**Background**

A maker of large panels and battery frames moves its heaviest work by hand hoist inside clean rooms. It wants six-axis industrial robot arms for this. It runs the machines itself in two shifts and pays for their repairs. We expect to build 200 a year.

**Goals**

- Carry 165 kg, tool included, with a reach of 2,650 mm to the wrist centre.
- Hold load moments of 883 N m about axes 4 and 5, and 490 N m about axis 6.
- Turn at 90°/s or more on axes 1 to 3, and 130°/s on axes 4 to 6.
- Swing at least ±130° about the floor axis.
- Repeat a position within ±0.3 mm.
- Run 5,000 hours at full load before any gearing is overhauled.
- Restart after a power-off without being zeroed again.
- Let any motor be changed without separating the arm's links.
- A run into the end of travel at full speed may spoil only cheap parts that are quickly changed.

**Constraints**

- Clean room to ISO class 6; surfaces are wiped down.
- The arm reaches between racks, so none of its own cables may lie outside along the last metre before the tool.
- Mass no more than 1,300 kg, for the floor and the lifting gear.
- Floor plates have eight M20 threads at (±362, ±296) and (±296, ±362) mm from the swing axis.
- Tools fit ISO 9409-1-125-6-M10.
- The control cabinet stands apart and is supplied with three-phase 200 V, 6 kVA.
- Build cost: 40,000 euros without the cabinet.

---

## What 165 kg at 2,650 mm asks

The payload weighs 165 × 9.81 = 1,619 N. A moment of 883 N m puts it 545 mm from the wrist centre, and that is the load case for everything behind.

I set the shoulder 285 mm in front of the swing axis and 730 mm up, with a 1,150 mm lower arm. The wrist centre lies 1,225 mm ahead of the elbow and 250 mm above it. With the lower arm 76° forward, reach is 285 + 1,116 + 1,250 = 2,651 mm.

- Elbow: the payload gives 1,619 × 1.795 = 2.9 kN m. With the forearm's own weight I estimate 4.2 kN m.
- Shoulder: the payload gives 1,619 × 2.91 = 4.7 kN m. With the arm's own weight I estimate 10.4 kN m.

## Three choices that shape the arm

| Question | Option | At the brief's limits | Result |
|---|---|---|---|
| Arm's weight at the shoulder | Motor alone | 10.4 kN m against a 7.0 kN m reducer | Fails |
| | Counterweight on a 600 mm tail | 5,000 / (9.81 × 0.6) = 850 kg | Breaks the mass limit |
| | Spring balancer | Takes off 5 kN m | Chosen |
| Wrist motors | At the wrist | 3 × 11 kg × 9.81 × 1.25 m = 0.4 kN m more at the elbow; cables along the forearm | Breaks the cable rule |
| | Behind the elbow, driving nested shafts | Their weight helps balance the forearm | Chosen |
| Swing gearing | Spur pair last | 0.2 mm play at 200 mm radius is 2.7 mm at full reach | Fails |
| | Spur pair before a 37:1 reducer | The same play is 0.07 mm | Chosen |

## The balancer

Three nested springs pull a rod pinned 300 mm behind the shoulder axis. At full reach their rates in N/mm times their compressions in mm give 13.2 × 582 + 10.0 × 562 + 6.8 × 557 = 17,100 N. The lever is 295 mm, so the help is 5.0 kN m. The middle spring is wound left-handed so that coils can't catch.

The rod stands in the open, where grease would soil the room. It is hard-chromed and runs dry in a PTFE-lined bush.

## Six drives from two motor sizes

The cost aim settles on one 5.5 kW motor for axes 1 to 3 and one 1.8 kW motor for axes 4 to 6. Each has a brake and an absolute encoder. The reducers are bought cycloidal units with their own main bearings and seals, so no joint needs a separate slewing ring.

| Axis | Ratio | Holding torque needed | Rated torque, and what limits it | Top speed |
|---|---|---|---|---|
| 1 swing | 185 | none | 4.9 kN m, reducer | 110°/s |
| 2 shoulder | 210 | 5.6 kN m after the balancer | 6.2 kN m, motor | 110°/s |
| 3 elbow | 201 | 4.2 kN m | 4.9 kN m, reducer | 110°/s |
| 4 roll | 103 | 883 N m + wrist's weight | 980 N m, reducer | 175°/s |
| 5 bend | 158 | 883 N m + wrist's weight | 980 N m, reducer | 145°/s |
| 6 twist | 57 | 490 N m | 490 N m, reducer | 240°/s |

Motor-limited torque is motor torque × ratio × 0.85; for the shoulder, 35 × 210 × 0.85 = 6.2 kN m.

Roll runs through the outer tube shaft, bend through the middle one and twist through the inner bar. Mitre gears turn the last two round the wrist. The controller must take out the coupling between these axes.

## Iron links, with an aluminium forearm

The elbow housing and upper arm are aluminium A356, since iron there would weigh 2.6 times as much and load both joints behind. Near its root the upper arm is 232 mm outside and 212 mm inside. The payload puts 2.5 kN m on it, or about 7 MPa.

The head and lower arm are ductile iron. It is stiffer and cheaper than aluminium, and this is where the mass limit suffers. The lower arm is a closed box with 11 mm walls, and ribs tie its shoulder flange to the rim.

## Cables through turning joints

Two trunk cables rise through the hollow swing axis. They twist over the 472 mm between a grip in the tube and a clamp on the head. At the ±152° stops that is 322°/m, so I buy torsion cable rated for 360°/m.

One hose then climbs inside the lower arm, passes the elbow on its axis, crosses the forearm at its root and ends at three plugs under the elbow housing. None of it lies further along the forearm.

A lithium cell behind the connector plate keeps the encoders counting. Its board is in the model; the cell and its holder aren't yet. It is changed with the cabinet on and the stop circuit open, so that the encoders stay fed. Before the plate comes off, the motors' supply is unplugged at its inlet, since an open stop circuit doesn't isolate 200 V.

## Running into a stop

Swing and elbow carry mild-steel cups. The swing's are 42 mm across with 3 mm walls. They bear the drive's peak, 9.75 kN m / 0.285 m = 34 kN against 368 mm² × 215 MPa = 79 kN, and should fold in a full-speed blow, where the payload alone can bring ½ × 165 × (3.2 × 1.92)² = 3.1 kJ. The elbow's are too weak: 216 mm² × 225 MPa = 49 kN is no more than their drive's peak, 10.6 kN m / 0.215 m. One screw holds each. The shoulder has two urethane buffers and an overtravel switch. With the lower arm more than about 50° back and the elbow past about 140°, the forearm would meet the balancer, so the lower arm's range ends 45° back and its rear buffer meets it at 46°. The 4° that are left squeeze the buffer by 276 × (sin 14° − sin 10°) = 19 mm, two thirds of its 28 mm of urethane. The bend has no stop, only the controller's limit.

## Making 200 a year

Sand patterns pay back at this volume; permanent dies would not, and milling links from solid would break the cost aim.

| Pieces | Material | Process | What it asks of the shape |
|---|---|---|---|
| Base | Cast iron | Cored sand casting, milled | Draft, 3 mm stock on machined faces |
| Head, lower arm, wrist body, tilt housing, bend cap, balancer can and cap | Ductile iron | Sand casting, milled | The same |
| Elbow housing, upper arm, wrist cover | Aluminium A356, T6 temper | Sand casting, heat-treated, milled | The same |
| Shoulder motor plate | Aluminium 6061-T6 | Plasma-cut, milled | Flat blank |
| Pinions and wrist gears | 16MnCr5 | Turned, hobbed, case-hardened | Room for the hob |
| Centre gear | C45 | Flame-cut, hobbed, induction-hardened | Flat blank |
| Shafts, piston rod | 42CrMo4 | Turned, ground | Run-out grooves at splines |
| Tool flange | Stainless 304 | Turned, drilled | Round outline |
| Pins, sleeves, piston, cable tube | C45 | Turned | Round outlines |
| Stop cups | S235 | Turned | Plain bores |
| Springs | Spring steel | Coiled, ground, shot-peened | Closed ends |
| Covers, plates, brackets, washers | 5052, 304, S235, C45 | Laser-cut; one shelf is bent | Flat patterns |
| Stop block, steady ring, gaskets, battery board | C45, phosphor bronze, foam, FR4 | Sawn, turned, laser-cut, etched | Stock sizes |

Motors, reducers, mitre gears, bearings, seals, buffers, connectors and clamps are bought.

## Building and repairing it

1. Press the cable tube into the base and screw the stop block on. Lower the head on with its swing reducer.
2. Fit the shoulder drive, hang the lower arm, and pin the balancer.
3. Build elbow housing, upper arm, shafts and motors on a bench, then bolt them to the lower arm.
4. Slide the wrist body onto its splines, screw it down, and build the wrist on it.
5. Pull in the harness and close the covers.

A motor sits on a spigot with four screws and comes out with its own gear, once the arm is propped; for the shoulder's motor it must be braced both ways. The twist motor brings its 996 mm shaft with it and needs over a metre free behind.

## Against the brief

| Target | Verdict |
|---|---|
| 165 kg at 2,650 mm | Reach met, 2,651 mm; holding torques are within ratings at shoulder and elbow, load to be tested |
| 883 / 883 / 490 N m | Drives are rated 980 / 980 / 490 N m, so twist has no margin; the wrist's own weight must fit in the 97 N m left at roll and bend, and is to be worked out; the tilting load on the reducers' bearings is to be tested |
| 90 and 130°/s | Met without lifting. Missed in a sustained full-load lift: shoulder 5,500 × 0.85 / 5,600 = 0.83 rad/s, 48°/s; elbow 64°/s; roll and bend below 99°/s, as the wrist's weight adds to the 883 N m |
| Swing ±130° | Met, ±150° |
| ±0.3 mm | To be tested |
| 5,000 h gearing | To be tested; holding loads, but for the wrist's weight, are within the reducers' 6,000 h ratings; tooth life of the spur and mitre gears is to be worked out |
| Restart without zeroing | Open until the cell is in the model and its life worked out |
| Motor change | Missed at the shoulder, where it is unsafe until there is a brace; met at the others, and twist is the awkward one |
| End-of-travel blow | Missed at the bend, where the wrist's castings would meet, and at the elbow, whose cups are too weak; roll and twist have no end; swing and shoulder to be worked out, then tested, and with them that the rear buffer stops the lower arm short of 50° |
| ISO class 6 | To be tested; the dry balancer rod is the main doubt, and needs a bellows if it sheds. Wiping isn't shown: the paint is to be tested with the buyer's cleaner, and the blackened screws outside need a rustproof finish |
| No cables on the last metre | Met, the hose stays 1.2 m behind the tool flange |
| 1,300 kg | Missed; I estimate 1,415 kg |
| Floor and tool patterns | Met: eight 22 mm holes at (±362, ±296) and (±296, ±362); six M10 on 125 mm, boss 160 mm, recess 80 mm |
| 200 V, 6 kVA | Voltage met; 6 kVA to be tested, with the controller limiting lifts; one motor's 5.5 kW nearly fills it, so that limit must be worked out first |
| 40,000 euros | Not costed, and to be priced before release; sand castings, iron links and two motor sizes serve it |

Other trade-offs:

- The elbow housing needs the T6 temper, so the foundry order must name it for all three aluminium castings.
- The twist coupling has little lead-in on its motor's shaft; its bore needs more than the 0.5 mm chamfer drawn.

To be done next. The model that follows has none of this yet but the brace's pads, and all five hold up its release:

1. Give the bend a folding steel cup at each end, sized for its full-speed blow; it may cost travel.
2. Cast more than 115 / (1 − 1/2.6) = 187 kg of the iron in A356 instead, lower arm first, and work out stiffness and mass anew. The 187 kg would do only if my estimate is exact and no wall grows thicker.
3. Make the shipping brace, which bolts the lower arm to the head, strong enough to hold the arm both ways while the shoulder motor is out, and leave it with the buyer. With the forearm folded, the springs' 5.0 kN m can beat the bare arm's 10.4 − 4.7 − 1.3 = 4.4 and lift it off a prop.
4. Ask the buyer whether 90 and 130°/s must hold in a sustained full-load lift. The shoulder alone would take 5.6 × 1.57 / 0.85 = 10.3 kW, beyond its motor and the 6 kVA.
5. Thicken the elbow's cups, and work out the full-speed energy that all cups and buffers must take up.

design.py (build123d, millimetres) builds the pieces and their assembly, and ends with product, the parts list, where each made piece names the folder of its shop programs. Part 1 of 5:

FILE: design.py
"""Six-axis clean-room robot: 165 kg payload, 2,650 mm reach, 1,300 kg.

Each link is drawn in a frame of its own: the robot faces -y, and +x is its left side.
"""
import functools
import math
from bisect import bisect
from collections import namedtuple
from itertools import accumulate

from build123d import *


# ---------------------------------------------------------------- axes and pose
SHOULDER_OUT, SHOULDER_UP = 285, 730
LOWER_ARM, ARM_RISE, UPPER_ARM, HAND = 1150, 250, 1225, 250
SHOULDER_RANGE = (-45, 76)  # from about 50 back, the folded forearm would meet the balancer
SWING, SHOULDER, ELBOW, ROLL, BEND = 8, -20, -25, -10, 60

BASE = Location()
HEAD = Rot(0, 0, SWING)
LOWER = HEAD * Pos(0, -SHOULDER_OUT, SHOULDER_UP) * Rot(SHOULDER, 0, 0)
UPPER = LOWER * Pos(0, 0, LOWER_ARM) * Rot(-ELBOW, 0, 0)
WRIST = UPPER * Pos(0, -UPPER_ARM, ARM_RISE) * Rot(0, -ROLL, 0)
TILT = WRIST * Rot(BEND, 0, 0)

# ---------------------------------------------------------------- shop sizes
STOCK = 3  # on cast faces that are machined
DRAFT, LOFT_DRAFT = 1.5, 3  # the lower arm's flanks lean in from the parting line
FIT = 0.04  # comes off the diameter of a spigot
PLAY = 0.09  # more where a spigot, or the seat of a bought unit, is milled round
CLOSE = 0.02  # all the play of a pilot that centres a sun gear, of a bearing's outer ring, and of a hub that is slid on
PRESS, BEARING_PRESS = 0.02, 0.01  # interference under a gear or a large bearing's inner ring, and under a small one
RELIEF = 0.08  # comes off a shaft between two bearing seats
DOWEL, DOWEL_OUT = (12, 30), 12  # ISO 2338; how far it stands out of the part that it is pressed in
DIAMOND_LAND, DIAMOND_WAIST = 2, 8  # a diamond pin bears on two lands only: it clocks a link, and leaves the centring to the pilot
SHORT_SHANK = 10  # of the diamond pin that stands in a blind hole of the wrist body's flange
GREASE_WAY = 8
FLUSH_PLUG, FLUSH_PITCH, FLUSH_PORT = (12, 10), 1.5, 13  # DIN 906: it tightens on its thread's taper of 1 in 16, which is drawn straight
SOFT_GRIP = 1.03  # rubber and foam hold by so much oversize
LEAD = 1  # lead-in chamfer of a seat
BREAK = 0.5  # chamfer on a machined edge that a hand meets
# Short edges, and those behind a flange where no chamfer mill reaches, are scraped by hand before painting; they are drawn square
PITCH = {3: 0.5, 4: 0.7, 5: 0.8, 6: 1, 8: 1.25, 10: 1.5, 12: 1.75, 16: 2, 20: 2.5}
CLEAR = {3: 3.4, 4: 4.5, 5: 5.5, 6: 6.6, 8: 9, 10: 11, 12: 13.5, 16: 17.5, 20: 22}
TAP_DRILL = {3: 2.5, 4: 3.3, 5: 4.2, 6: 5, 8: 6.8, 10: 8.5, 12: 10.2, 16: 14, 20: 17.5}
CAP_HEAD = {4: (7, 3), 5: (8.5, 4), 6: (10, 5), 8: (13, 6), 10: (16, 8), 12: (18, 10), 16: (24, 14)}  # ISO 4762: head, key
WASHER = {10: (10.5, 20, 2), 12: (13, 24, 2.5)}  # ISO 7089, 300 HV
WAYS = {"+X": (1, 0, 0), "-X": (-1, 0, 0), "+Y": (0, 1, 0), "-Y": (0, -1, 0), "+Z": (0, 0, 1), "-Z": (0, 0, -1)}

# Machined features. "at" is the finished face, and its z points toward the tool.
Bore = namedtuple("Bore", "at d high rough lead", defaults=(0, 0))  # rough: the cored hole
Boss = namedtuple("Boss", "at d high outer lead", defaults=(0,))  # outer: cleared to there
Pad = namedtuple("Pad", "at wide long high")
Back = namedtuple("Back", "at d outer high")  # the far side of a flange, faced from d outward by a disc cutter
Rim = namedtuple("Rim", "at d inside straight", defaults=(False, None))  # a round edge that is broken; straight: the sides between its four corners
Border = namedtuple("Border", "at corners thick", defaults=(0,))  # straight edges that are broken, with the metal to their right; thick: so are those that far below
Holes = namedtuple("Holes", "at spots d deep kind seat edge fine", defaults=("drilled", None, 0, 0))  # seat: diameter, height; edge: the chamfer of the mouth; fine: a fine thread's pitch
Key = namedtuple("Key", "wide high long sunk")  # DIN 6885


def on(way, x=0, y=0, z=0):
    """The plane through x, y, z that looks that way."""
    return Plane((x, y, z), x_dir=(0, 1, 0) if "X" in way else (1, 0, 0), z_dir=WAYS[way])


def polar(radius, angle):
    return radius * math.cos(math.radians(angle)), radius * math.sin(math.radians(angle))


def ring(count, circle, start=None):
    """Places on a bolt circle, half a step off the axes unless a start is given."""
    return [polar(circle / 2, (180 / count if start is None else start) + 360 * k / count) for k in range(count)]


def grid(us, vs):
    return [(u, v) for u in us for v in vs]


def clearance(at, spots, size, deep, seat=None, edge=0):
    return Holes(at, spots, CLEAR[size], deep, "drilled", seat, edge)


def tapped(at, spots, size, deep, edge=0):
    return Holes(at, spots, size, deep, "tapped", edge=edge)


def flush_port(at, deep=FLUSH_PORT, kind="tapped"):
    """The fine thread that takes a taper plug."""
    return Holes(at, [(0, 0)], FLUSH_PLUG[0], deep, kind, fine=FLUSH_PITCH)


def pitch_of(holes):
    return holes.fine or PITCH[holes.d]


def tap_drill(holes):
    return holes.d - holes.fine if holes.fine else TAP_DRILL[holes.d]


def eyes(at, spots, d, thick):
    """Holes through a wall, drilled and chamfered from both sides."""
    back = Plane(at.offset(-thick).origin, at.x_dir, -at.z_dir)
    return [Holes(at, spots, d, thick, edge=BREAK), Holes(back, [(u, -v) for u, v in spots], d, thick, edge=BREAK)]


def box_rim(at, wide, long, radius):
    return Rim(at, 2 * radius, straight=(wide - 2 * radius, long - 2 * radius))


def mouths(at, spots, d):
    return [Rim(Plane(Location(at) * Pos(u, v)), d, inside=True) for u, v in spots]


def dowelled(at, spots, deep=DOWEL_OUT + 2):
    return Holes(at, spots, DOWEL[0], deep, "reamed")


def zero_mark(at):
    """Two of these dots, one on each side of a joint, stand in line at its zero"""
    return Holes(at.offset(1), [(0, 0)], 4, 4)


def outline(points, at=Plane.XY):
    """A face through (u, v) corners; (u, v, radius) rounds that corner, and a negative radius bevels it."""
    with BuildSketch() as sketch:
        Polygon(*[p[:2] for p in points], align=None)
        for p in points:
            if len(p) > 2:
                (fillet if p[2] > 0 else chamfer)(sketch.vertices().sort_by_distance((p[0], p[1], 0))[0], abs(p[2]))
    return sketch.face().moved(Location(at))


def box_corners(u0, u1, v0, v1, radius=0):
    return [(u, v, radius) if radius else (u, v) for u, v in ((u0, v0), (u1, v0), (u1, v1), (u0, v1))]


def centred(wide, long, radius):
    return box_corners(-wide / 2, wide / 2, -long / 2, long / 2, radius)


def prism(points, at, long, edge=0, taper=0):
    """An outline extruded along its plane's z; edge rounds both ends, taper drafts its sides."""
    with BuildPart() as piece:
        face = outline(points, at)
        face = face if face.normal_at().dot(at.z_dir) > 0 else -face
        extrude(face, long)
        if taper:
            draft([side for side in piece.faces() if abs(side.normal_at().dot(at.z_dir)) < 0.1], at, taper)
        if edge:
            ends = piece.faces().filter_by(at)
            fillet([e for f in ends for e in f.edges()], edge)
    return piece.solid()


def spun(profile, at=Plane.XY):
    """(radius, height) corners revolved about the plane's z."""
    return Solid.revolve(outline(profile, Plane.XZ), 360, Axis.Z).moved(Location(at))


def rod(d, z0, z1, at=Plane.XY):
    return Solid.make_cylinder(d / 2, z1 - z0, at.offset(z0))


def sleeve(bore, d, z0, z1):
    return [(bore / 2, z0), (d / 2, z0), (d / 2, z1), (bore / 2, z1)]


def cutter(cut):
    """What a machined feature takes away."""
    if isinstance(cut, Bore):
        r = cut.d / 2
        mouth = [(r, cut.high - cut.lead), (r + cut.lead, cut.high)] if cut.lead else [(r, cut.high)]
        return [spun([(0, 0), (r, 0), *mouth, (0, cut.high)], cut.at)]
    if isinstance(cut, Boss):
        r = cut.d / 2
        tip = [(r - cut.lead, cut.high), (r, cut.high - cut.lead)] if cut.lead else [(r, cut.high)]
        return [spun([(r, 0), (cut.outer / 2, 0), (cut.outer / 2, cut.high), *tip], cut.at)]
    if isinstance(cut, Back):
        return [spun(sleeve(cut.d, cut.outer, -cut.high, 0), cut.at)]
    if isinstance(cut, Pad):
        return [prism(box_corners(-cut.wide / 2, cut.wide / 2, -cut.long / 2, cut.long / 2, 10), cut.at, cut.high)]
    wedge = [(-2 * BREAK, BREAK), (BREAK, BREAK), (BREAK, -2 * BREAK)]
    if isinstance(cut, Border):
        ends = [cut.at.from_local_coords(at) for at in cut.corners]
        wedges = [wedge, [(u, -cut.thick - z) for u, z in wedge]] if cut.thick else [wedge]
        return [prism(corners, Plane(a, x_dir=cut.at.z_dir.cross(b - a), z_dir=b - a), (b - a).length) for corners in wedges for a, b in zip(ends, ends[1:])]
    r = cut.d / 2
    if isinstance(cut, Rim) and cut.straight:
        a, b = (side / 2 + r + BREAK for side in cut.straight)
        band = box_corners(-a, a, -b, b, r + BREAK), cut.at.offset(-2 * BREAK), 3 * BREAK
        return [prism(*band) - prism(*band, taper=45)]
    if isinstance(cut, Rim):
        return [spun([(r - u if cut.inside else r + u, z) for u, z in wedge], cut.at)]
    top = [(r, -cut.edge), (r + cut.edge, 0)] if cut.edge else [(r, 0)]
    top += [(cut.seat[0] / 2, 0), (cut.seat[0] / 2, cut.seat[1]), (0, cut.seat[1])] if cut.seat else [(0, 0)]
    foot = [(0, -cut.deep), (r, -cut.deep)]
    if cut.kind == "tapped":
        core, floor = tap_drill(cut) / 2, -cut.deep - 2 * pitch_of(cut)
        foot = [(0, floor), (core, floor), (core, -cut.deep), (r, -cut.deep)]
    hole = spun(foot + top)
    return [hole.moved(Location(cut.at) * Pos(u, v)) for u, v in cut.spots]


def machine(cuts):
    """Takes the machined features out of the part that is being built."""
    if cuts:
        add([room for cut in cuts for room in cutter(cut)], mode=Mode.SUBTRACT)


def key_seat(key, d, middle):
    """The round-ended seat of a parallel key in a shaft along z, on its +x side."""
    with BuildPart() as seat:
        with BuildSketch(on("+X", d / 2 - key.sunk, 0, middle)):
            SlotOverall(key.long, key.wide, rotation=90)
        extrude(amount=key.high)
    return seat.solid()


def keyway_top(key, d):
    return d / 2 - key.sunk + key.high + 0.3


def keyway(key, d, z0, z1):
    """The keyway in a hub along z, on its +x side."""
    return prism(box_corners(0, keyway_top(key, d), -key.wide / 2, key.wide / 2), Plane.XY.offset(z0), z1 - z0)


# ---------------------------------------------------------------- lofted bodies
def section(x, y0, y1, z0, z1, n, mid, slope, cored=False):
    """The outline across X at x, widest at height mid. n: 2 an ellipse, 6 nearly square, for above and below. A core's has flats."""
    y, half, edges = (y0 + y1) / 2, (y1 - y0) / 2, []
    for high, power in zip((z1 - mid, z0 - mid), n):
        lean = min(slope * abs(high), 0.6 * half)
        turns = [k * math.pi / 400 for k in range(401)]
        rise = [abs(math.sin(t)) ** (2 / power) if 0 < k < 400 else 0 for k, t in enumerate(turns)]
        fine = [Vector(x, y + (half - lean * r) * math.copysign(abs(math.cos(t)) ** (2 / power), math.cos(t)), mid + high * r) for t, r in zip(turns, rise)]
        if cored:
            corners = [fine[k] for k in (0, 10, 36, 76, 124, 164, 190, 200, 210, 236, 276, 324, 364, 390, 400)]
            edges += [Edge.make_line(a, b) for a, b in zip(corners, corners[1:])]
            continue
        run = [0, *accumulate((b - a).length for a, b in zip(fine, fine[1:]))]
        spots = [(bisect(run, s := run[-1] * k / 12) - 1, s) for k in range(1, 12)]
        points = [fine[0], *(fine[i] + (fine[i + 1] - fine[i]) * ((s - run[i]) / (run[i + 1] - run[i])) for i, s in spots), fine[-1]]
        ways = [Vector(0, -lean, way * high).normalized() * (run[-1] / 12) for way in (1, -1)]
        edges.append(Edge.make_spline(points, ways, parameters=list(range(13)), scale=False))
    return Wire(edges)


def barrel_end(row, depth):
    """Rows that close an end as a barrel about Z."""
    x, y0, y1, z0, z1, n, mid = row
    y, out = (y0 + y1) / 2, []
    for f in (0.12, 0.2, 0.3, 0.4, 0.5, 0.6, 0.7, 0.8, 0.87, 0.93, 0.97, 0.99, 1):
        fz = 1 - (1 - f) ** 4 * 1.3
        out.append((x + depth * (1 - math.sqrt(1 - f * f)), y + (y0 - y) * f, y + (y1 - y) * f, mid + (z0 - mid) * fz, mid + (z1 - mid) * fz, n, mid))
    return out


def even(rows, count):
    """Rows at even steps, on curves that pass through the given ones."""
    flat = [(*r[:5], *r[5], r[6]) for r in rows]
    steps = [math.hypot(b[0] - a[0], max(abs(v - u) for u, v in zip(a[1:5], b[1:5]))) for a, b in zip(flat, flat[1:])]
    rates = [[(v - u) / h for u, v in zip(a, b)] for a, b, h in zip(flat, flat[1:], steps)]
    slopes = [rates[0], *([2 * p * q / (p + q) if p * q > 0 else 0 for p, q in zip(a, b)] for a, b in zip(rates, rates[1:])), rates[-1]]
    out = []
    for i in range(count):
        s, k = i * sum(steps) / (count - 1), 0
        while k < len(steps) - 1 and s > steps[k]:
            s, k = s - steps[k], k + 1
        t, h = s / steps[k], steps[k]
        r = [(1 + 2 * t) * (1 - t) ** 2 * a + t * (1 - t) ** 2 * h * p + t * t * (3 - 2 * t) * b + t * t * (t - 1) * h * q for a, b, p, q in zip(flat[k], flat[k + 1], slopes[k], slopes[k + 1])]
        out.append((*r[:5], (r[5], r[6]), r[7]))
    return out


def link_body(rows, ends, at, wall=0):
    """A smooth link along X through rows (x, y0, y1, z0, z1, n, mid) between two barrels; with a wall, the room in it."""
    before, after = lambda k: rows[max(k - 1, 0)], lambda k: rows[min(k + 1, len(rows) - 1)]
    slope = lambda k, i: (after(k)[i] - before(k)[i]) / (after(k)[0] - before(k)[0])
    laid = [(r[0], *(r[i] + wall * math.hypot(1, slope(k, i)) * (1 if i % 2 else -1) for i in range(1, 5)), *r[5:]) for k, r in enumerate(rows)]
    first = barrel_end((laid[0][0] + wall, *laid[0][1:]), ends[0] - wall)
    last = barrel_end((laid[-1][0] - wall, *laid[-1][1:]), wall - ends[1])
    laid = even(first + laid[1:-1] + last[::-1], 26 if wall else 40)
    near = [(laid[max(k - 1, 0)], laid[min(k + 1, len(laid) - 1)]) for k in range(len(laid))]
    steep = [min(math.hypot(1, max(abs(b[1] - a[1]), abs(b[2] - a[2])) / (b[0] - a[0])), 4) for a, b in near]
    return Solid.make_loft([section(*r, math.tan(math.radians(LOFT_DRAFT)) * s, wall > 0).moved(Location(at)) for r, s in zip(laid, steep)], wall > 0)


# ---------------------------------------------------------------- bought drives
MOTOR_KEY, WRIST_KEY, LOW_KEY, SMALL_KEY = Key(10, 8, 50, 5), Key(8, 7, 28, 4), Key(10, 6, 16, 3), Key(5, 5, 14, 3)

# Servo motors: the flange lies on z = 0, and the shaft points to -z.
# What a motor drives is slid on its key and held by a screw, so that nothing is pressed through its bearings
Motor = namedtuple("Motor", "side flange spigot circle screw stator brake encoder cap rotor shaft reach collar key end_screw o_ring")
MAIN_MOTOR = Motor(180, 18, 114.3, 200, 12, 235, 70, 55, 120, 96, 35, 79, 9, MOTOR_KEY, 12, 126)
WRIST_MOTOR = Motor(130, 12, 110, 145, 8, 180, 45, 45, 90, 66, 24, 58, 17, WRIST_KEY, 8, 118)
MOTOR_SPIGOT, O_RING_CORD, O_RING_GROOVE = 4, 3, (4, 2.3)
SOCKET_HIGH, POWER_SOCKET, ENCODER_SOCKET = 16, 32, 20

# Cycloidal reducers: the output face lies on z = 0, and the rest below it. Bolts: count, circle
Reducer = namedtuple("Reducer", "flange body carrier long flange_from flange_to case_bolts carrier_bolts pilot bore room")
SWING_REDUCER = Reducer(510, 440, 380, 150, 65, 105, (16, 476, 12), (12, 310, 16), 240, 106, (158, 85))
SHOULDER_REDUCER = Reducer(395, 350, 295, 150, 95, 125, (16, 374, 12), (12, 215, 16), 150, 0, (58, 28))
ELBOW_REDUCER = Reducer(325, 280, 235, 131, 26, 51, (16, 303, 12), (12, 180, 16), 130, 0, (42, 28))
ROLL_REDUCER = Reducer(250, 206, 186, 75, 23, 50, (12, 229, 10), (8, 156, 12), 120, 50, (81, 30))
BEND_REDUCER = Reducer(244, 206, 186, 54, 8, 30, (12, 225, 8), (8, 158, 10), 132, 0, (56, 0))
TWIST_REDUCER = Reducer(210, 176, 156, 78, 15, 50, (8, 193, 8), (6, 110, 10), 60, 0, (28, 12))
PILOT_HIGH = 5
SWING_RATIO, SHOULDER_RATIO, ELBOW_RATIO, ROLL_RATIO, BEND_RATIO, TWIST_RATIO = 37, 210, 201, 37, 57, 57
# A reducer's rating is the mean torque of its 6,000 hours of life; it takes 2.5 times that to start and stop.
REDUCER_TORQUE, REDUCER_PEAK = {"Swing": 4900, "Shoulder": 7000, "Elbow": 4900, "Roll": 980, "Bend": 980, "Twist": 490}, 2.5

# Gears: module, teeth
Gear = namedtuple("Gear", "module teeth")
CENTRE_GEAR, SWING_PINION = Gear(4, 100), Gear(4, 20)
SHAFT_GEAR, WRIST_PINION = Gear(2, 114), Gear(2, 41)
CHEEK_GEAR = Gear(2, 55)
BEND_MITRE, TWIST_MITRE = Gear(2.5, 32), Gear(2, 24)
BEND_SPLINE, TWIST_SPLINE = Gear(1, 42), Gear(1, 22)
BACKLASH = 0.1


def centres(gear, pinion):
    return gear.module * (gear.teeth + pinion.teeth) / 2


def case_ring(reducer):
    return ring(*reducer.case_bolts[:2])


def carrier_ring(reducer):
    spots = ring(*reducer.carrier_bolts[:2], start={BEND_REDUCER: 0, TWIST_REDUCER: 15}.get(reducer))
    return [p for p in spots if abs(p[1]) > 1] if reducer == BEND_REDUCER else spots  # none behind the wrist's neck, and a dowel opposite


def carrier_dowel(reducer):
    """It stands on the bolt circle, between two screws."""
    return [polar(reducer.carrier_bolts[1] / 2, 225 if reducer == TWIST_REDUCER else 180)]


def motor_ring(motor):
    return ring(4, motor.circle)


def motor_seat(at, motor, deep, rough, pad, play=PLAY, tap_deep=None):
    """The pad, spigot bore and four tapped holes that take a motor."""
    return [Pad(at, pad, pad, 2 * STOCK), Bore(at.offset(-deep), motor.spigot + play, deep, rough, LEAD),
            tapped(at, motor_ring(motor), motor.screw, tap_deep or 2 * motor.screw + 1)]


def pilot(at, reducer, outer, rough=0):
    """The face and spigot that take a reducer's carrier."""
    return [Bore(at.offset(PILOT_HIGH), reducer.pilot + 16, STOCK + 1, rough), Boss(at, reducer.pilot - FIT - PLAY, PILOT_HIGH, outer, LEAD)]


# ---------------------------------------------------------------- end stops
Cup = namedtuple("Cup", "d bore long floor screw")
SWING_CUP = Cup(42, 36, 84, 5, 10)
ELBOW_CUP = Cup(30, 25, 56, 5, 8)


def cup_holes(cup, faces):
    return [tapped(face, [(0, 0)], cup.screw, 2 * cup.screw - 2) for face in faces]


# ---------------------------------------------------------------- base
FOOT_HIGH, FOOT_FLANK, FOOT_REACH = 45, 326, 405
FOOT_LOBE = [(FOOT_FLANK, 70, 180), (FOOT_REACH, 215, 130), (FOOT_REACH, 328, 70)]
FOOT_HOLE, FOOT_SEAT, DOWEL_AT, SOLE, SOLE_PAD = (362, 296), 46, 256, 2, 226
DECK, DECK_UNDER, BOX_BACK, BOX_HALF, BOX_TOP, BASE_WALL = 170, 140, 530, 190, 155, 11
BOX_MIDDLE, BOX_WINDOW = 78, (310, 96)
STOP_BLOCK, STOP_OUT, STOP_SEAT = (64, 40, 60), 285, 150
STOP_BOSS, STOP_SUNK, STOP_SPOTS = 116, 12, [(-16, 0), (16, 0)]  # the block lies in a slot, whose walls take the blow; two screws keep it from tipping
DRAIN_OUT, DRAIN_FACE = 176, on("-X", -254, 0, 156)  # the swing's old grease leaves through the carrier and the deck
TUBE_D, TUBE_BORE, TUBE_SEAT, TUBE_FOOT = 100, 88, 104, DECK_UNDER - 8
BOX_SPOTS = grid((-168, -56, 56, 168), (-61, 61))
PEDESTAL = [(0, 20), (305, 20), (305, 43), (274, 46, 26), (268, 118, 6), (255, 121, 5), (252, 198, 5), (236, 198, 5), (234, DECK - 4, 5),
            (200, DECK - 4), (197, DECK + STOCK), (126, DECK + STOCK), (125, DECK + PILOT_HIGH), (124, DECK + PILOT_HIGH + STOCK), (0, DECK + PILOT_HIGH + STOCK)]
PEDESTAL_ROOM = [(0, SOLE), (256, SOLE), (250, 100), (232, 146, -8), (185, 146), (176, DECK_UNDER - STOCK), (48, DECK_UNDER - STOCK), (48, DECK + 12), (0, DECK + 12)]  # cored
BASE_SOLE, BASE_DECK, BASE_BACK = on("-Z"), on("+Z", z=DECK), on("+Y", 0, BOX_BACK, BOX_MIDDLE)
UNDER_DECK, STOP_FACE = on("-Z", z=DECK_UNDER), on("+Z", 0, -STOP_OUT, STOP_SEAT)
FOOT_SPOTS = [(a * u, b * v) for u, v in (FOOT_HOLE, FOOT_HOLE[::-1]) for a, b in grid((-1, 1), (-1, 1))]
BASE_CUTS = [
    *[Pad(on("-Z", *at), 200, 200, STOCK + 1) for at in grid((-316, 316), (-316, 316))],
    Pad(on("-Z", FOOT_REACH + 12, 272, SOLE + 0.5), 36, 100, SOLE + STOCK + 1),  # where the gate was
    Bore(UNDER_DECK, 360, STOCK + 1, 80),
    Bore(UNDER_DECK.offset(-40), TUBE_SEAT, 40, 96, LEAD),
    clearance(UNDER_DECK, carrier_ring(SWING_REDUCER), 16, DECK + STOCK - DECK_UNDER),
    *pilot(BASE_DECK, SWING_REDUCER, 410, 90),
    Pad(on("+Z", 0, -STOP_OUT - 5, STOP_SEAT), STOP_BLOCK[0] + 0.3, 70, STOP_SUNK + 1),
    tapped(STOP_FACE, STOP_SPOTS, 16, 34),
    clearance(on("+Z", z=FOOT_HIGH - 3), FOOT_SPOTS, 20, FOOT_HIGH - 3, seat=(FOOT_SEAT, 4), edge=BREAK),  # M20 floor bolts
    *mouths(on("+Z", z=FOOT_HIGH), FOOT_SPOTS, FOOT_SEAT),
    Holes(on("+Z", z=FOOT_HIGH), grid((-DOWEL_AT, DOWEL_AT), (-DOWEL_AT, DOWEL_AT)), 16, FOOT_HIGH, "reamed", edge=BREAK),
]
BASE_JIG = [
    tapped(BASE_BACK, BOX_SPOTS, 6, 12), dowelled(BASE_DECK, carrier_dowel(SWING_REDUCER)),
    flush_port(DRAIN_FACE), Holes(DRAIN_FACE, [(0, 0)], GREASE_WAY, 6 - DRAIN_FACE.origin.X - DRAIN_OUT), Holes(BASE_DECK, [(-DRAIN_OUT, 0)], GREASE_WAY, 20),
    zero_mark(on("-Y", 0, -STOP_OUT - 24, 135)),
]


def base_skin():
    quarter = FOOT_LOBE + [(v, u, r) for u, v, r in FOOT_LOBE[::-1]]
    foot = [(u * c - v * s, u * s + v * c, r) for c, s in ((1, 0), (0, 1), (-1, 0), (0, -1)) for u, v, r in quarter]
    sole, pad = Plane.XY.offset(SOLE), [(SOLE_PAD, SOLE_PAD, 20), (FOOT_REACH - 2, SOLE_PAD + 30, 20), (FOOT_REACH - 2, 322, 40), (322, FOOT_REACH - 2, 40), (SOLE_PAD + 30, FOOT_REACH - 2, 20)]
    with BuildPart() as skin:
        add(prism(foot, sole, FOOT_HIGH - SOLE, taper=2))
        fillet(skin.faces().sort_by(Axis.Z)[-1].edges(), 8)
        add(spun(PEDESTAL))
        add(prism(box_corners(-BOX_HALF - 4, BOX_HALF + 4, 150, BOX_BACK + 30, 10), sole, BOX_TOP - SOLE, taper=DRAFT))
        fillet(skin.edges().filter_by(Axis.Y, tolerance=1).filter_by_position(Axis.Z, BOX_TOP - 1, BOX_TOP + 1), 12)
        split(bisect_by=BASE_BACK, keep=Keep.BOTTOM)
        add(prism([(-STOP_BOSS / 2, -STOP_OUT - 27, 28), (STOP_BOSS / 2, -STOP_OUT - 27, 28), (90, -224), (-90, -224)], Plane.XY.offset(20), STOP_SEAT + STOP_SUNK - 20, taper=DRAFT))
        add([prism(pad, on("-Z", z=SOLE), SOLE + STOCK, taper=10).rotate(Axis.Z, 90 * k) for k in range(4)])
    return skin.part


def base_room():
    wide, high = BOX_WINDOW
    with BuildPart() as room:
        add(prism(box_corners(-BOX_HALF + BASE_WALL, BOX_HALF - BASE_WALL, SOLE + BASE_WALL, BOX_TOP - BASE_WALL - 3, 16), on("-Y", 0, BOX_BACK - 18), BOX_BACK - 18 - 140))
        add(rod(380, DECK_UNDER - STOCK - 1, DECK), mode=Mode.SUBTRACT)  # the carrier's screws keep their seat all round
        add(spun(PEDESTAL_ROOM))
        add(prism([(-44, -STOP_OUT - 8, 12), (44, -STOP_OUT - 8, 12), (70, -220), (-70, -220)], Plane.XY.offset(SOLE), 94, taper=DRAFT))  # under the stop's boss
        add(prism(box_corners(-wide / 2, wide / 2, -high / 2, high / 2, 14), BASE_BACK.offset(-20), 22))
    return room.part


def make_base():
    with BuildPart() as base:
        add(base_skin())
        add(base_room(), mode=Mode.SUBTRACT)
        machine(BASE_CUTS + BASE_JIG)
    return base.part


# ---------------------------------------------------------------- turning head
SKIRT_R, SKIRT_LOW, HEAD_DECK, HEAD_WALL = 345, 222, 430, 11
SWING_SEAT = DECK + SWING_REDUCER.flange_to
SWING_MOTOR_ANGLE, SWING_MOTOR_UP, SWING_PAD = 22, 455, (204, 204, 22)
SWING_MOTOR_TAP = 20  # the pad's holes stay blind where it overhangs
SWING_MOTOR_AT = polar(centres(CENTRE_GEAR, SWING_PINION), SWING_MOTOR_ANGLE)
CENTRE_BEARING, CENTRE_BEARING_UP = (120, 150, 16), 400  # 6824
TUBE_SEAL, TUBE_SEAL_UP = (TUBE_D, 125, 12), 420
BARREL_R, BARREL_RIGHT, BARREL_LEFT, SHOULDER_FACE = 240, -110, 70, -75
SHOULDER_SEAT = SHOULDER_FACE + SHOULDER_REDUCER.flange_from
BALANCER_X, BALANCER_RISE, PIVOT_OUT, CRANK, CRANK_RISE = -235, 6, 760, 300, 8
PIVOT = (polar(PIVOT_OUT, BALANCER_RISE)[0] - SHOULDER_OUT, polar(PIVOT_OUT, BALANCER_RISE)[1] + SHOULDER_UP)
CHEEK_IN, CHEEK_THICK, TRUNNION_D, TRUNNION_RING = 190, 22, 50, ring(3, 72, 90)
# A dog under the back of the skirt carries a cup on each side. Half folded, a cup stands square to the stop block
DOG_END, SWING_CUP_UP, SWING_CUP_TURN = 168, 189, 22
SWING_CUP_FACES = [Plane(Rot(0, 0, side * SWING_CUP_TURN) * Location(on(way, 0, STOP_OUT, SWING_CUP_UP).offset(-SWING_CUP.long - 4))) for way, side in (("+X", -1), ("-X", 1))]
TRAY_LOW, TRAY_TOP, TRAY_FRONT, PAD_SEAT = 412, 434, -400, 545
DRUM = [(0, SKIRT_LOW), (SKIRT_R - 12, SKIRT_LOW, -3), (SKIRT_R, 262, 60), (SKIRT_R - 5, HEAD_DECK, 28), (104, HEAD_DECK, 8), (92, 443, 4), (0, 443)]
GEAR_ROOM = [(0, SKIRT_LOW), (262, SKIRT_LOW), (262, SWING_SEAT - STOCK), (216, SWING_SEAT - STOCK), (216, 325), (230, 333), (230, 417, -10),
             (104, 417), (92, CENTRE_BEARING_UP - STOCK), (71, CENTRE_BEARING_UP - STOCK), (71, 413), (55, 417), (55, 445), (0, 445)]
SKIRT_ROOM = [(261, SKIRT_LOW), (SKIRT_R - 24, SKIRT_LOW), (SKIRT_R - HEAD_WALL, 265, -8), (SKIRT_R - 16, 417, -10), (244, 417, -6), (244, 340), (261, 322)]  # cored
SCOOP_OUT, SCOOP_TURN = 272, -15
SCOOP_WALL = Plane((*polar(SCOOP_OUT, SCOOP_TURN), 0), x_dir=(*polar(1, SCOOP_TURN + 90), 0), z_dir=(*polar(1, SCOOP_TURN), 0))
SCOOP = [(*tuple(SCOOP_WALL.from_local_coords((-82, 0)))[:2], 30), (420, -290), (420, 20), (*tuple(SCOOP_WALL.from_local_coords((93.5, 0)))[:2], 12)]
BARREL = [(0, BARREL_RIGHT), (BARREL_R - 3, BARREL_RIGHT, 8), (BARREL_R, -10), (BARREL_R - 2, BARREL_LEFT, 14), (0, BARREL_LEFT)]
BARREL_ROOM = [(0, BARREL_RIGHT - 2), (226, BARREL_RIGHT - 2), (226, -15, -8), (171, -15), (171, SHOULDER_SEAT + STOCK), (218, SHOULDER_SEAT + STOCK), (221, BARREL_LEFT + 2), (0, BARREL_LEFT + 2)]  # cored
COLUMN = [(TRAY_FRONT, TRAY_LOW), (-70, TRAY_LOW), (-120, 480, 80), (-120, 600), (-440, 600), (TRAY_FRONT, 520, 60)]
PIVOT_EAR = [(PIVOT[0] + 82, PIVOT[1] + 20, 50), (PIVOT[0] - 36, PIVOT[1] + 74, 50)]
INNER_CHEEK = [(58, TRAY_LOW + 4), (250, TRAY_LOW + 4), (326, 350, 10), *PIVOT_EAR, (120, 490, 200), (58, 450, 8)]  # from the centre boss to the skirt's wall
OUTER_CHEEK = [(TRAY_FRONT, TRAY_LOW, 10), (300, TRAY_LOW, 60), *PIVOT_EAR, (140, 520, 160), (-240, 520, 120), (-320, 600, 40), (TRAY_FRONT, 600, 30)]
# A web ties the cheeks together under the balancer, and gussets take the outer one down to the skirt
CHEEK_WEB, TRAY_GUSSETS = [(250, 421), (298, 421), (362, 526), (347, 535), (284, 433), (250, 433)], {150: 505, 175: 440}  # gussets: angle, reach
SKIRT_RIBS = {96: 20, **dict.fromkeys(TRAY_GUSSETS, 20), 210: 12, 270: 12}  # angle, thickness; the first three lie under the cheeks
REAR_PAD_FACE = Plane((BALANCER_X - CHEEK_IN - CHEEK_THICK / 2, -15, 733), x_dir=(0, 1, 0), z_dir=(0, 0, 1))  # on a horn of the outer cheek
# Three eyes take the legs of a lifting frame. The robot travels with the shoulder at -45 and the elbow at -80, its weight between them
EYE_D, LUG_EYE, CHEEK_EYES = 22, on("+Y", 378, 132, 398), [(-250, 480), (170, 520)]
STOP_LUG = [(-392, 416), (-428, 420, 20), (-564, 522, 14), (-564, PAD_SEAT), (-490, PAD_SEAT), (-440, 500, 20), (-392, 500)]
GUSSET = [(-12, 415), (-12, 562), (20, 562, 16), (110, 506, 60), (236, 500, 24), (236, 246, 10), (196, 246), (150, 415)]
SHOULDER_AXIS = on("+X", 0, -SHOULDER_OUT, SHOULDER_UP)
SWING_MOTOR_FACE = on("+Z", *SWING_MOTOR_AT, SWING_MOTOR_UP)
TRUNNION_FACES = [on(way, BALANCER_X + side * (CHEEK_IN + CHEEK_THICK), *PIVOT) for way, side in (("+X", 1), ("-X", -1))]
PAD_FACE, PAD_SPOTS = on("+Z", -60, -534, PAD_SEAT), [(-24, 0), (24, 0)]
SWITCH_FACE, SWITCH_SPOTS = on("+X", BALANCER_X - CHEEK_IN, -365, 545), [(0, -22), (0, 22)]
CHEEK_OUTSIDE = on("-X", BALANCER_X - CHEEK_IN - CHEEK_THICK)
# The hose runs straight across the tray, behind the crank's sweep, from a clamp to a bush in the outer cheek
HOSE_CLAMP, CLAMP_SPOTS, HOSE_HOLE, HOSE_LANE = (84, 50, 54), [(-32, 0), (32, 0)], 50, (12, 472)
LANE_CLAMP_FACE = Plane((-124, HOSE_LANE[0], HOSE_LANE[1] - HOSE_CLAMP[2] / 2), x_dir=(0, 1, 0), z_dir=(0, 0, 1))
LANE_BUSH_FACE = on("-X", CHEEK_OUTSIDE.origin.X, *HOSE_LANE)
# A pad on the back of the barrel carries the trunk cables' clamp, high over the cable tube
TRUNK_CLAMP, TRUNK_PAD, TRUNK_PAD_DEEP = (100, 30, 40), (112, 42, 8), 36
TRUNK_CLAMP_FACE, TRUNK_SPOTS = on("+Y", 0, -40, 645), [(-40, 0), (40, 0)]
TRUNK_PEG, TRUNK_PEG_HOLES = (5.7, 5), Holes(TRUNK_CLAMP_FACE, [(-20, 0), (20, 0)], 6, 8, edge=BREAK)  # two pegs locate the clamp
LEDGE_FACE, LEDGE_SPOTS = on("+X", -20), [(-470, 511), (-420, 490)]  # for the shipping brace; screws blank them
JUNCTION_FACE, JUNCTION_SPOTS = on("+Z", 56, 215, HEAD_DECK), grid((-42, 42), (-66, 66))
SCOOP_FLOOR, SCOOP_PLUGS = on("+Z", 0, 0, 258), [(-46, 286), (-10, 286)]  # grease goes in here, between two case screws and straight into the swing reducer
DECK_FACE, DECK_PLUGS = on("+Z", z=HEAD_DECK), [(135, -55), (190, -60)]  # grease in and air out for the centre gear
LANE_BORE = Bore(LANE_BUSH_FACE.offset(-CHEEK_THICK - 2), HOSE_HOLE, CHEEK_THICK + 2, 42, LEAD)
HEAD_CUTS = [
    Pad(on("-Z", 0, 296, DOG_END), 100, 90, STOCK + 1), LANE_BORE,
    Bore(on("-Z", z=SWING_SEAT), 520, STOCK + 1, 420),
    Bore(on("-Z", z=325), SWING_REDUCER.body + PLAY, 325 - SWING_SEAT, 432, LEAD),
    Bore(on("-Z", z=CENTRE_BEARING_UP), 196, STOCK + 1, 130),
    Bore(on("-Z", z=CENTRE_BEARING_UP + CENTRE_BEARING[2]), CENTRE_BEARING[1] + CLOSE, CENTRE_BEARING[2], 104, LEAD),
    Bore(on("-Z", z=TUBE_SEAL_UP), 138, 4, 104),
    Bore(on("-Z", z=TUBE_SEAL_UP + TUBE_SEAL[2]), TUBE_SEAL[1], TUBE_SEAL[2], 104, LEAD),
    tapped(on("-Z", z=SWING_SEAT), case_ring(SWING_REDUCER), 12, 28),
    *motor_seat(SWING_MOTOR_FACE, MAIN_MOTOR, 20, 106, 216, tap_deep=SWING_MOTOR_TAP), box_rim(SWING_MOTOR_FACE, *SWING_PAD),
    Bore(SHOULDER_AXIS.offset(SHOULDER_SEAT), 412, STOCK + 1, 332),
    Bore(SHOULDER_AXIS.offset(-17), SHOULDER_REDUCER.body + PLAY, SHOULDER_SEAT + 17, 342, LEAD),
    tapped(SHOULDER_AXIS.offset(SHOULDER_SEAT), case_ring(SHOULDER_REDUCER), 12, 26),
    *[cut for face in TRUNNION_FACES for cut in (
        Bore(face, 104, STOCK + 1), Bore(face.offset(-CHEEK_THICK - 2), TRUNNION_D, CHEEK_THICK + 2, 42, LEAD), tapped(face, TRUNNION_RING, 8, 16))],
]
HEAD_JIG = [
    *[tapped(face, PAD_SPOTS, 8, 16) for face in (PAD_FACE, REAR_PAD_FACE)], tapped(JUNCTION_FACE, JUNCTION_SPOTS, 5, 7.5),
    tapped(TRUNK_CLAMP_FACE, TRUNK_SPOTS, 6, 12), TRUNK_PEG_HOLES,
    tapped(Plane(SWITCH_FACE.offset(-CHEEK_THICK).origin, (0, 1, 0), (-1, 0, 0)), SWITCH_SPOTS, 5, CHEEK_THICK, BREAK),
    tapped(SCOOP_WALL, SCOOP_PLUGS, 12, 15), Holes(SCOOP_WALL, SCOOP_PLUGS, GREASE_WAY, 66), tapped(DECK_FACE, DECK_PLUGS, 12, 13),
    *cup_holes(SWING_CUP, SWING_CUP_FACES), tapped(LANE_CLAMP_FACE, CLAMP_SPOTS, 6, 12), tapped(LEDGE_FACE, LEDGE_SPOTS, 12, 20),
    *eyes(LUG_EYE, [(0, 0)], EYE_D, 24), *eyes(CHEEK_OUTSIDE, [(y, -z) for y, z in CHEEK_EYES], EYE_D, CHEEK_THICK),
    zero_mark(on("-Y", 0, 0.5 - SKIRT_R, 280)), zero_mark(on("+Z", -96, -SHOULDER_OUT, SHOULDER_UP + BARREL_R - 2.5)),
]


def swing_dog(low=DOG_END - STOCK, high=SWING_SEAT + 25):
    """A wedge whose flanks seat the two cups. It is tied into the skirt and the reducer's seat."""
    flank = [SWING_CUP_FACES[0].from_local_coords((u, 0)) for u in (-40, 34)]
    return prism([(side * at.X, at.Y, 4) for side in (1, -1) for at in flank[::side]], on("+Z", z=low), high - low)


@functools.cache
def head_skin():
    right, horn = CHEEK_OUTSIDE.origin.X, REAR_PAD_FACE.origin
    with BuildPart() as skin:
        add(spun(DRUM))
        add(prism(SCOOP, SCOOP_FLOOR, 200), mode=Mode.SUBTRACT)
        add([prism(box_corners(-58, 20, z - 5, z + 5, 4), SCOOP_WALL.offset(-2), 14) for z in (335, 375)])  # ribs
        add(swing_dog())
        # swing motor's boss and pad
        add(rod(180, 250, HEAD_DECK, on("+Z", *SWING_MOTOR_AT, 0)))
        add(prism(centred(*SWING_PAD), SWING_MOTOR_FACE.offset(-29), 29 + STOCK))
        add(prism(box_corners(300, 404, 374, 422, 20), on("-Y", 0, 132), 24, edge=4))  # lifting lug
        # shoulder barrel on its column, with a gusset and the front block
        add(spun(BARREL, SHOULDER_AXIS))
        add(prism(COLUMN, on("+X", BARREL_RIGHT + 6), BARREL_LEFT - BARREL_RIGHT - 14, edge=10))
        add(prism(GUSSET, Plane((78, -104, 0), x_dir=(*polar(1, -31), 0), z_dir=(*polar(1, -121), 0)), 34, edge=9))
        add(prism(box_corners(TRAY_FRONT + 3, -290, TRAY_LOW + 2, 510, 14), on("+X", 40), 95, edge=10))
        add(prism(STOP_LUG, LEDGE_FACE.offset(-80), 80))
        add(prism(centred(*TRUNK_PAD), TRUNK_CLAMP_FACE.offset(-TRUNK_PAD_DEEP), TRUNK_PAD_DEEP, taper=DRAFT))
        # tray under the lower arm, and the cheeks that carry the balancer
        add(prism([(right + 8, TRAY_FRONT + 6), (-60, TRAY_FRONT + 6), (-60, 270), (right + 8, 270)], on("+Z", z=TRAY_LOW + 8), TRAY_TOP - TRAY_LOW - 8))
        add(prism(box_corners(TRAY_FRONT + 1, TRAY_FRONT + 25, TRAY_LOW + 1, 448, 8), on("+X", right + 10), -right - 100))
        add(prism(box_corners(-45, 45, -28, 28, 8), LANE_CLAMP_FACE.offset(-14), 14))
        add(prism(OUTER_CHEEK, on("+X", right), CHEEK_THICK, edge=6))
        add(prism(INNER_CHEEK, on("+X", BALANCER_X + CHEEK_IN), CHEEK_THICK, edge=6))
        add(prism(CHEEK_WEB, on("+X", right + 8), 2 * CHEEK_IN + 2 * CHEEK_THICK - 16))
        for angle, reach in TRAY_GUSSETS.items():
            add(prism([(336, 280), (346, 280), (reach, 416), (reach, 424), (336, 424)], Plane.XZ.rotated((0, 0, angle)).offset(-8), 16))
        add(prism([(horn.Y - 70, 516), (horn.Y + 70, 516), (horn.Y + 38, horn.Z - 10), (horn.Y - 38, horn.Z - 10)], on("+X", right + 1), CHEEK_THICK - 2))
        add(prism([(horn.X + u, horn.Z + v) for u, v in ((-9, -46), (9, -46), (28, -16), (28, 0), (-28, 0), (-28, -16))], on("-Y", 0, horn.Y + 42), 84))
        for face in TRUNNION_FACES:
            add(rod(92, -8, STOCK, face))
    return skin.part


@functools.cache
def head_room():
    with BuildPart() as room:
        add(spun(SKIRT_ROOM))
        add(prism([(200, -160), (420, -320), (420, 32), (200, 32)], SCOOP_FLOOR.offset(-HEAD_WALL - 4), 220), mode=Mode.SUBTRACT)
        add(spun([(0, 333), (74, 333, -12), (74, 430), (0, 430)], on("+Z", *SWING_MOTOR_AT, 0)), mode=Mode.SUBTRACT)
        add(swing_dog(), mode=Mode.SUBTRACT)
        for angle, thick in SKIRT_RIBS.items():
            add(prism(box_corners(235, 350, -thick / 2, thick / 2), Plane.XY.offset(SWING_SEAT + 5).rotated((0, 0, angle)), 150), mode=Mode.SUBTRACT)
        add(spun(GEAR_ROOM))
        add(spun([(0, 345), (62, 345, -8), (62, 425), (53, 434), (53, 460), (0, 460)], on("+Z", *SWING_MOTOR_AT, 0)))
        add(spun(BARREL_ROOM, SHOULDER_AXIS))
        for face in (*TRUNNION_FACES, LANE_BUSH_FACE):
            add(rod(42, -CHEEK_THICK - 2, STOCK + 2, face))
    with BuildPart() as pocket:  # in the column
        add(prism(box_corners(TRAY_FRONT + 22, -142, TRAY_TOP + 2, 600, 14), on("+X", BARREL_RIGHT), 150))
        add(prism(box_corners(TRAY_FRONT + 24, -306, TRAY_TOP + 4, 494, 10), on("+X", 30), 90))
        add(prism([(-370, 440), (-426, 440), (-506, 504), (-492, 514), (-447, 482), (-370, 482)], on("+X", -84), 48))
        add(rod(2 * BARREL_R + 2, BARREL_RIGHT - 5, BARREL_LEFT + 14, SHOULDER_AXIS), mode=Mode.SUBTRACT)
    return room.part + pocket.part


def make_turning_head():
    with BuildPart() as head:
        add(head_skin())
        add(head_room(), mode=Mode.SUBTRACT)
        machine(HEAD_CUTS + HEAD_JIG)
    return head.part


# ---------------------------------------------------------------- lower arm
ARM_PARTING, ARM_WALL, ARM_HUBS = -250, 11, (252, 178)
ARM_ROWS = [  # along, rear, front, right, left, fullness of the left and the right side
    (-ARM_HUBS[0], -252, 252, -355, -122, (6, 6)), (70, -240, 280, -357, -122, (6, 6)), (190, -175, 312, -358, -124, (5, 6)),
    (310, -112, 320, -357, -128, (3.5, 5)), (470, -90, 296, -350, -138, (3, 5)), (680, -86, 240, -338, -160, (3, 5)),
    (880, -108, 190, -326, -186, (3.5, 5)), (1030, -158, 177, -320, -197, (5, 5)), (LOWER_ARM + ARM_HUBS[1], -178, 178, -320, -198, (6, 6))]
ARM_PLANE = Plane((0, 0, 0), x_dir=(0, 0, 1), z_dir=(1, 0, 0))
ELBOW_FACE, HUB_COVER_X, TOP_COVER_X = -191, -360, -324
HUB_FLANGE, HUB_WINDOW, TOP_WINDOW = 30, 256, 222
SHOULDER_BOSS, ELBOW_BOSS, HUB_BOSS, TOP_BOSS, HOSE_BOSS, TARGET_BOSS, FLANK_BOSS = 284, 240, 308, 272, 76, 28, 36
# The shoulder's flange runs out into the flank as a dish that tapers from 30 to the wall, and ribs tie it to the rim and the other flank
HUB_DISH = [(0, -72), (216, -72), (214, -62), (144, -18, 24), (SHOULDER_BOSS / 2, STOCK)]
DISH_BACK, DISH_ROOM = [(0, 0), (300, 0), (300, 26), (200, 44), (0, 44)], [(0, 2), (126, 2, 4), (134, 12, 12), (204, 46), (0, 46)]
HUB_RIBS, HUB_RIB_THICK = (CRANK_RISE, 60, 150, 245, 305), 10
HUB_RIB = [(130, -112), (164, -165, 60), (164, -300, 60), (132, -342), (132, -365), (380, -365), (380, -112)]
CRANK_AT, LUG_GAP, LUG_THICK, CRANK_PIN_D = polar(CRANK, CRANK_RISE), 26, 24, 30
LUG_BORE, LUG_SEATS, CRANK_RING, BALL_D, BALL_WIDE = 38, (56, 74), ring(3, 56, 180), 44, 22

ARM_BOSS, ARM_DOG, REAR_DOG, HOSE_OUT, HOSE_D = (-25, 360), polar(276, 128), polar(276, 60), (-40, 880), 42
# A dog that is cast on the arm carries a cup on each side; they meet a lug of the elbow housing
ELBOW_RANGE, ELBOW_STOP_OUT, ELBOW_STOP_ANGLE, ELBOW_CUP_TURN, ELBOW_CUP_X = (-80, 180), 215, 250, 13, -170
ELBOW_DOG_AT = Pos(0, 0, LOWER_ARM) * Rot(ELBOW_STOP_ANGLE, 0, 0)
ELBOW_CUP_FACES = [Plane(ELBOW_DOG_AT * Rot(side * ELBOW_CUP_TURN, 0, 0) * Location(on(way, ELBOW_CUP_X, ELBOW_STOP_OUT).offset(-ELBOW_CUP.long / 2))) for way, side in (("+Z", 1), ("-Z", -1))]
FLANK_PADS = [on("+X", *at) for at in ((-130, -245, 295), (-149, 25, 532), (-165, 25, 720), (-172, 13, 798))]  # for the user's cable clips; screws blank them
BRACE_FACE, BRACE_SPOTS = Plane(Pos(-304, -305, 146) * Rot(15, 0, 0) * Location(on("-Y"))), [(0, -18), (0, 18)]  # for the shipping brace; screws blank them
HATCH_TILT, HATCH_OUT, HATCH_UP, HATCH_X, HATCH, HATCH_WINDOW = 33, 222, 48, -228, (176, 260), (120, 204)
HATCH_FACE = Plane(Rot(HATCH_TILT, 0, 0) * Location(on("-Y", HATCH_X, -HATCH_OUT, HATCH_UP)))
HATCH_SPOTS = grid((-74, 74), (-116, 0, 116))
HUB_RING, TOP_RING = ring(6, 284), ring(6, 248)
SHOULDER_HUB, ELBOW_HUB = on("+X", SHOULDER_FACE), on("+X", ELBOW_FACE, 0, LOWER_ARM)
HUB_COVER_FACE, TOP_COVER_FACE = on("-X", HUB_COVER_X), on("-X", TOP_COVER_X, 0, LOWER_ARM)
HUB_INSIDE, TOP_INSIDE = on("-X", SHOULDER_FACE - HUB_FLANGE), on("-X", ELBOW_FACE - HUB_FLANGE, 0, LOWER_ARM)
LUG_FACES = [on(way, BALANCER_X + side * (LUG_GAP / 2 + LUG_THICK), *CRANK_AT) for way, side in (("+X", 1), ("-X", -1))]
HOSE_FACE = on("-X", -330, *HOSE_OUT)
# Two screw heads on posts pass 3 from the overtravel switch; they trip it from 0.7 degrees past each end of the range until the buffer is solid
SWITCH_OFF, TARGET_LAG, TARGET_POST = (SWITCH_FACE.origin.Y + SHOULDER_OUT, SWITCH_FACE.origin.Z - SHOULDER_UP), 3.3, 25
TARGET_FACES = [on("-X", HUB_COVER_X, *polar(math.hypot(*SWITCH_OFF), math.degrees(math.atan2(*SWITCH_OFF[::-1])) - end - math.copysign(TARGET_LAG, end))) for end in SHOULDER_RANGE]
ARM_GATE = LOWER_ARM + ARM_HUBS[1] + 2
ARM_CUTS = [
    Pad(on("-X", ARM_PARTING + 20, 0, ARM_GATE + 16), 90, 32, 40),
    *pilot(SHOULDER_HUB, SHOULDER_REDUCER, 290), *pilot(ELBOW_HUB, ELBOW_REDUCER, 256),
    Bore(LUG_FACES[0], LUG_SEATS[0], 2 * STOCK), *[Bore(face, 42, STOCK + 1) for face in FLANK_PADS],
    Bore(HUB_COVER_FACE, 320, STOCK + 1, 240), Bore(TOP_COVER_FACE, 284, STOCK + 1, 206),
    clearance(HUB_INSIDE, carrier_ring(SHOULDER_REDUCER), 16, HUB_FLANGE, seat=(28, 3)),
    clearance(TOP_INSIDE, carrier_ring(ELBOW_REDUCER), 16, HUB_FLANGE, seat=(28, 3)),
    tapped(HUB_COVER_FACE, HUB_RING, 6, 12), tapped(TOP_COVER_FACE, TOP_RING, 6, 12),
    Bore(LUG_FACES[1], LUG_SEATS[1], 2 * STOCK), Bore(LUG_FACES[1].offset(-LUG_GAP - 2 * LUG_THICK - 2), LUG_BORE, LUG_GAP + 2 * LUG_THICK + 2, 0, LEAD), tapped(LUG_FACES[1], CRANK_RING, 6, 14),
    *[cut for face in TARGET_FACES for cut in (Bore(face, 40, STOCK + 1), tapped(face, [(0, 0)], 12, 21))],
    Bore(HOSE_FACE, 90, STOCK + 1), Bore(HOSE_FACE.offset(-24), HOSE_HOLE, 24, 42, LEAD),
    Rim(SHOULDER_HUB, SHOULDER_BOSS), Rim(ELBOW_HUB, ELBOW_BOSS), *[Rim(face, FLANK_BOSS) for face in FLANK_PADS],
    Rim(HUB_COVER_FACE, HUB_BOSS), Rim(HUB_COVER_FACE, HUB_WINDOW, inside=True), *[Rim(face, TARGET_BOSS) for face in TARGET_FACES],
    Rim(HOSE_FACE, HOSE_BOSS), Rim(TOP_COVER_FACE, TOP_BOSS), Rim(TOP_COVER_FACE, TOP_WINDOW, inside=True),
    *[Rim(face.offset(2), d, inside=True) for face, d in zip(LUG_FACES, LUG_SEATS)],
]
ARM_JIG = [
    tapped(HATCH_FACE, HATCH_SPOTS, 6, 11), tapped(BRACE_FACE, BRACE_SPOTS, 12, 26), *cup_holes(ELBOW_CUP, ELBOW_CUP_FACES), *[tapped(face, [(0, 0)], 8, 24) for face in FLANK_PADS],
    dowelled(SHOULDER_HUB, carrier_dowel(SHOULDER_REDUCER)), dowelled(ELBOW_HUB, carrier_dowel(ELBOW_REDUCER)),
    zero_mark(on("+X", -126.5, 0, 252)), zero_mark(on("+Y", -228, 177, LOWER_ARM)),
]


@functools.cache
def arm_body(wall=0):
    return link_body([(*row, ARM_PARTING) for row in ARM_ROWS], ARM_HUBS, ARM_PLANE, wall)


def spigot_stock(spigot):
    return [(spigot / 2 + 5, STOCK), (spigot / 2 + 4, PILOT_HIGH + STOCK), (0, PILOT_HIGH + STOCK)] if spigot else [(0, STOCK)]


def hub_pad(d, deep, spigot=0):
    """A drafted boss that ends in machining stock, and carries the stock of a spigot."""
    return [(0, -deep), (d / 2 + deep * 0.04, -deep), (d / 2, STOCK), *spigot_stock(spigot)]


def crank_lug():
    u, v = CRANK_AT
    return [(190, v - 76), (u + 44, v - 36, 40), (u + 44, v + 36, 40), (150, v + 110)]


def chin(deep):
    """The flat on the hub under the hatch."""
    return prism(box_corners(-200, 200, -260, 160), HATCH_FACE.offset(-deep), 100)


def elbow_dog():
    """A wedge whose flanks seat the two cups."""
    seat, lean = (ELBOW_DOG_AT.inverse() * Location(ELBOW_CUP_FACES[0])).position, math.tan(math.radians(ELBOW_CUP_TURN))
    corners = [(seat.Y + u, side * (seat.Z + lean * u), 4) for side in (-1, 1) for u in (-20, 36)[::-side]]
    return prism(corners, on("+X", ELBOW_CUP_X - 34), 50).moved(ELBOW_DOG_AT)


@functools.cache
def arm_skin():
    with BuildPart() as skin:
        add(arm_body())
        add(chin(2), mode=Mode.SUBTRACT)
        add(prism([(ARM_PARTING + x, y) for x, y in ((0, -33), (17, -31), (17, 31), (0, 33), (-17, 31), (-17, -31))], on("+Z", z=ARM_GATE - 11), 11 + STOCK))  # the gate's pad
        add(spun(HUB_DISH + spigot_stock(SHOULDER_REDUCER.pilot), SHOULDER_HUB))
        add(spun(hub_pad(ELBOW_BOSS, 45, ELBOW_REDUCER.pilot), ELBOW_HUB))
        add(spun(hub_pad(HUB_BOSS, 45), HUB_COVER_FACE))
        add(spun(hub_pad(TOP_BOSS, 45), TOP_COVER_FACE))
        add(spun(hub_pad(HOSE_BOSS, 30), HOSE_FACE))
        add([spun(hub_pad(TARGET_BOSS, 30), face) for face in TARGET_FACES])
        add([spun(hub_pad(FLANK_BOSS, 22), face) for face in FLANK_PADS])
        add(elbow_dog())
        add(prism([(ARM_PARTING - BRACE_FACE.origin.X, -36), (ARM_PARTING - BRACE_FACE.origin.X, 36), (-16, 33, 10), (-16, -33, 10)], BRACE_FACE.offset(-24), 24))
        add(spun([(0, -200), (92, -200), (78, -110, 120), (72, -10, 14), (0, -10)], on("+X", 0, *ARM_BOSS)))
        add(spun([(0, -170), (32, -170), (27, -45, 8), (0, -45)], on("+X", 0, *ARM_DOG)))  # meets the buffer 2 degrees past the forward end
        add(spun([(0, -70), (22, -70, 10), (44, 0), (41, 100, 200), (30, 156, 100), (29, 205, 8), (0, 205)], on("-X", ARM_PARTING, *REAR_DOG)))  # and this the other, a degree past the rear end
        add(prism([(0, -9), (200, -9), (200, 9), (0, 9)], Plane((-135, *ARM_DOG), x_dir=Vector(0, *ARM_BOSS) - Vector(0, *ARM_DOG), z_dir=(1, 0, 0)), 65, taper=2))  # rib
        add(prism(box_corners(-HATCH[0] / 2 - 3, HATCH[0] / 2 + 3, -HATCH[1] / 2 - 3, HATCH[1] / 2 + 3, 18), HATCH_FACE.offset(-95), 95))
        for way, long in (("+X", LUG_FACES[0].origin.X - ARM_PARTING), ("-X", ARM_PARTING - LUG_FACES[1].origin.X)):
            add(prism([(u, v if way == "+X" else -v, *r) for u, v, *r in crank_lug()], on(way, ARM_PARTING), long + 2, taper=2))
    return skin.part


def hatch_window():
    wide, high = HATCH_WINDOW
    return prism(box_corners(-wide / 2, wide / 2, -high / 2, high / 2, 20), HATCH_FACE.offset(-110), 111)


@functools.cache
def arm_room():
    with BuildPart() as room:
        add(arm_body(ARM_WALL))
        add(chin(ARM_WALL + 6), mode=Mode.SUBTRACT)
        add(spun(sleeve(HUB_WINDOW, 310, -22, 10), HUB_COVER_FACE), mode=Mode.SUBTRACT)
        add(spun(sleeve(TOP_WINDOW, 272, -22, 10), TOP_COVER_FACE), mode=Mode.SUBTRACT)
        add([spun([(0, -30), (170, -30), (170, -12), (112, 2), (0, 2)], TOP_INSIDE), *(rod(36, -33, 0, face) for face in TARGET_FACES)], mode=Mode.SUBTRACT)
        add(spun([(0, -218), (85, -218), (160, -186), (0, -186)], on("+X", 0, ELBOW_STOP_OUT - 25)).moved(ELBOW_DOG_AT), mode=Mode.SUBTRACT)  # the wall thickens under the elbow's dog
        add(spun([(0, -50), (14, -50), (30, 40, 60), (62, 86), (100, 100), (0, 100)], on("-X", ARM_PARTING, *REAR_DOG)), mode=Mode.SUBTRACT)  # the rear dog's root
        add(spun(DISH_BACK, HUB_INSIDE), mode=Mode.SUBTRACT)
        add(rod(HUB_WINDOW, -40, STOCK + 1, HUB_COVER_FACE))
        add(rod(TOP_WINDOW, -40, STOCK + 1, TOP_COVER_FACE))
        add(spun(DISH_ROOM, HUB_INSIDE))
        add([prism([(x, r, *more) for r, x, *more in HUB_RIB], Plane.XY.offset(-HUB_RIB_THICK / 2), HUB_RIB_THICK).rotate(Axis.X, angle) for angle in HUB_RIBS], mode=Mode.SUBTRACT)
        add(spun([(0, -230), (76, -230), (62, -110), (58, -24, 10), (0, -24)], on("+X", 0, *ARM_BOSS)))
        add(rod(42, -40, STOCK + 1, HOSE_FACE))
        add(hatch_window())
    return room.part


def lug_gap():
    """Between the two lugs that hold the balancer's rod end."""
    with BuildPart() as gap:
        add(prism(box_corners(140, 400, -110, 190), on("+X", BALANCER_X - LUG_GAP / 2), LUG_GAP))
        add(rod(2 * ARM_HUBS[0] + 8, -300, -200, on("+X")), mode=Mode.SUBTRACT)
    return gap.part


def make_lower_arm():
    with BuildPart() as arm:
        add(arm_skin())
        add(arm_room(), mode=Mode.SUBTRACT)
        add(lug_gap(), mode=Mode.SUBTRACT)
        machine(ARM_CUTS + ARM_JIG)
    return arm.part


# ---------------------------------------------------------------- elbow housing
ELBOW_SEAT, ELBOW_MOTOR_X, ELBOW_WALL = ELBOW_FACE + ELBOW_REDUCER.flange_to, 40, 11
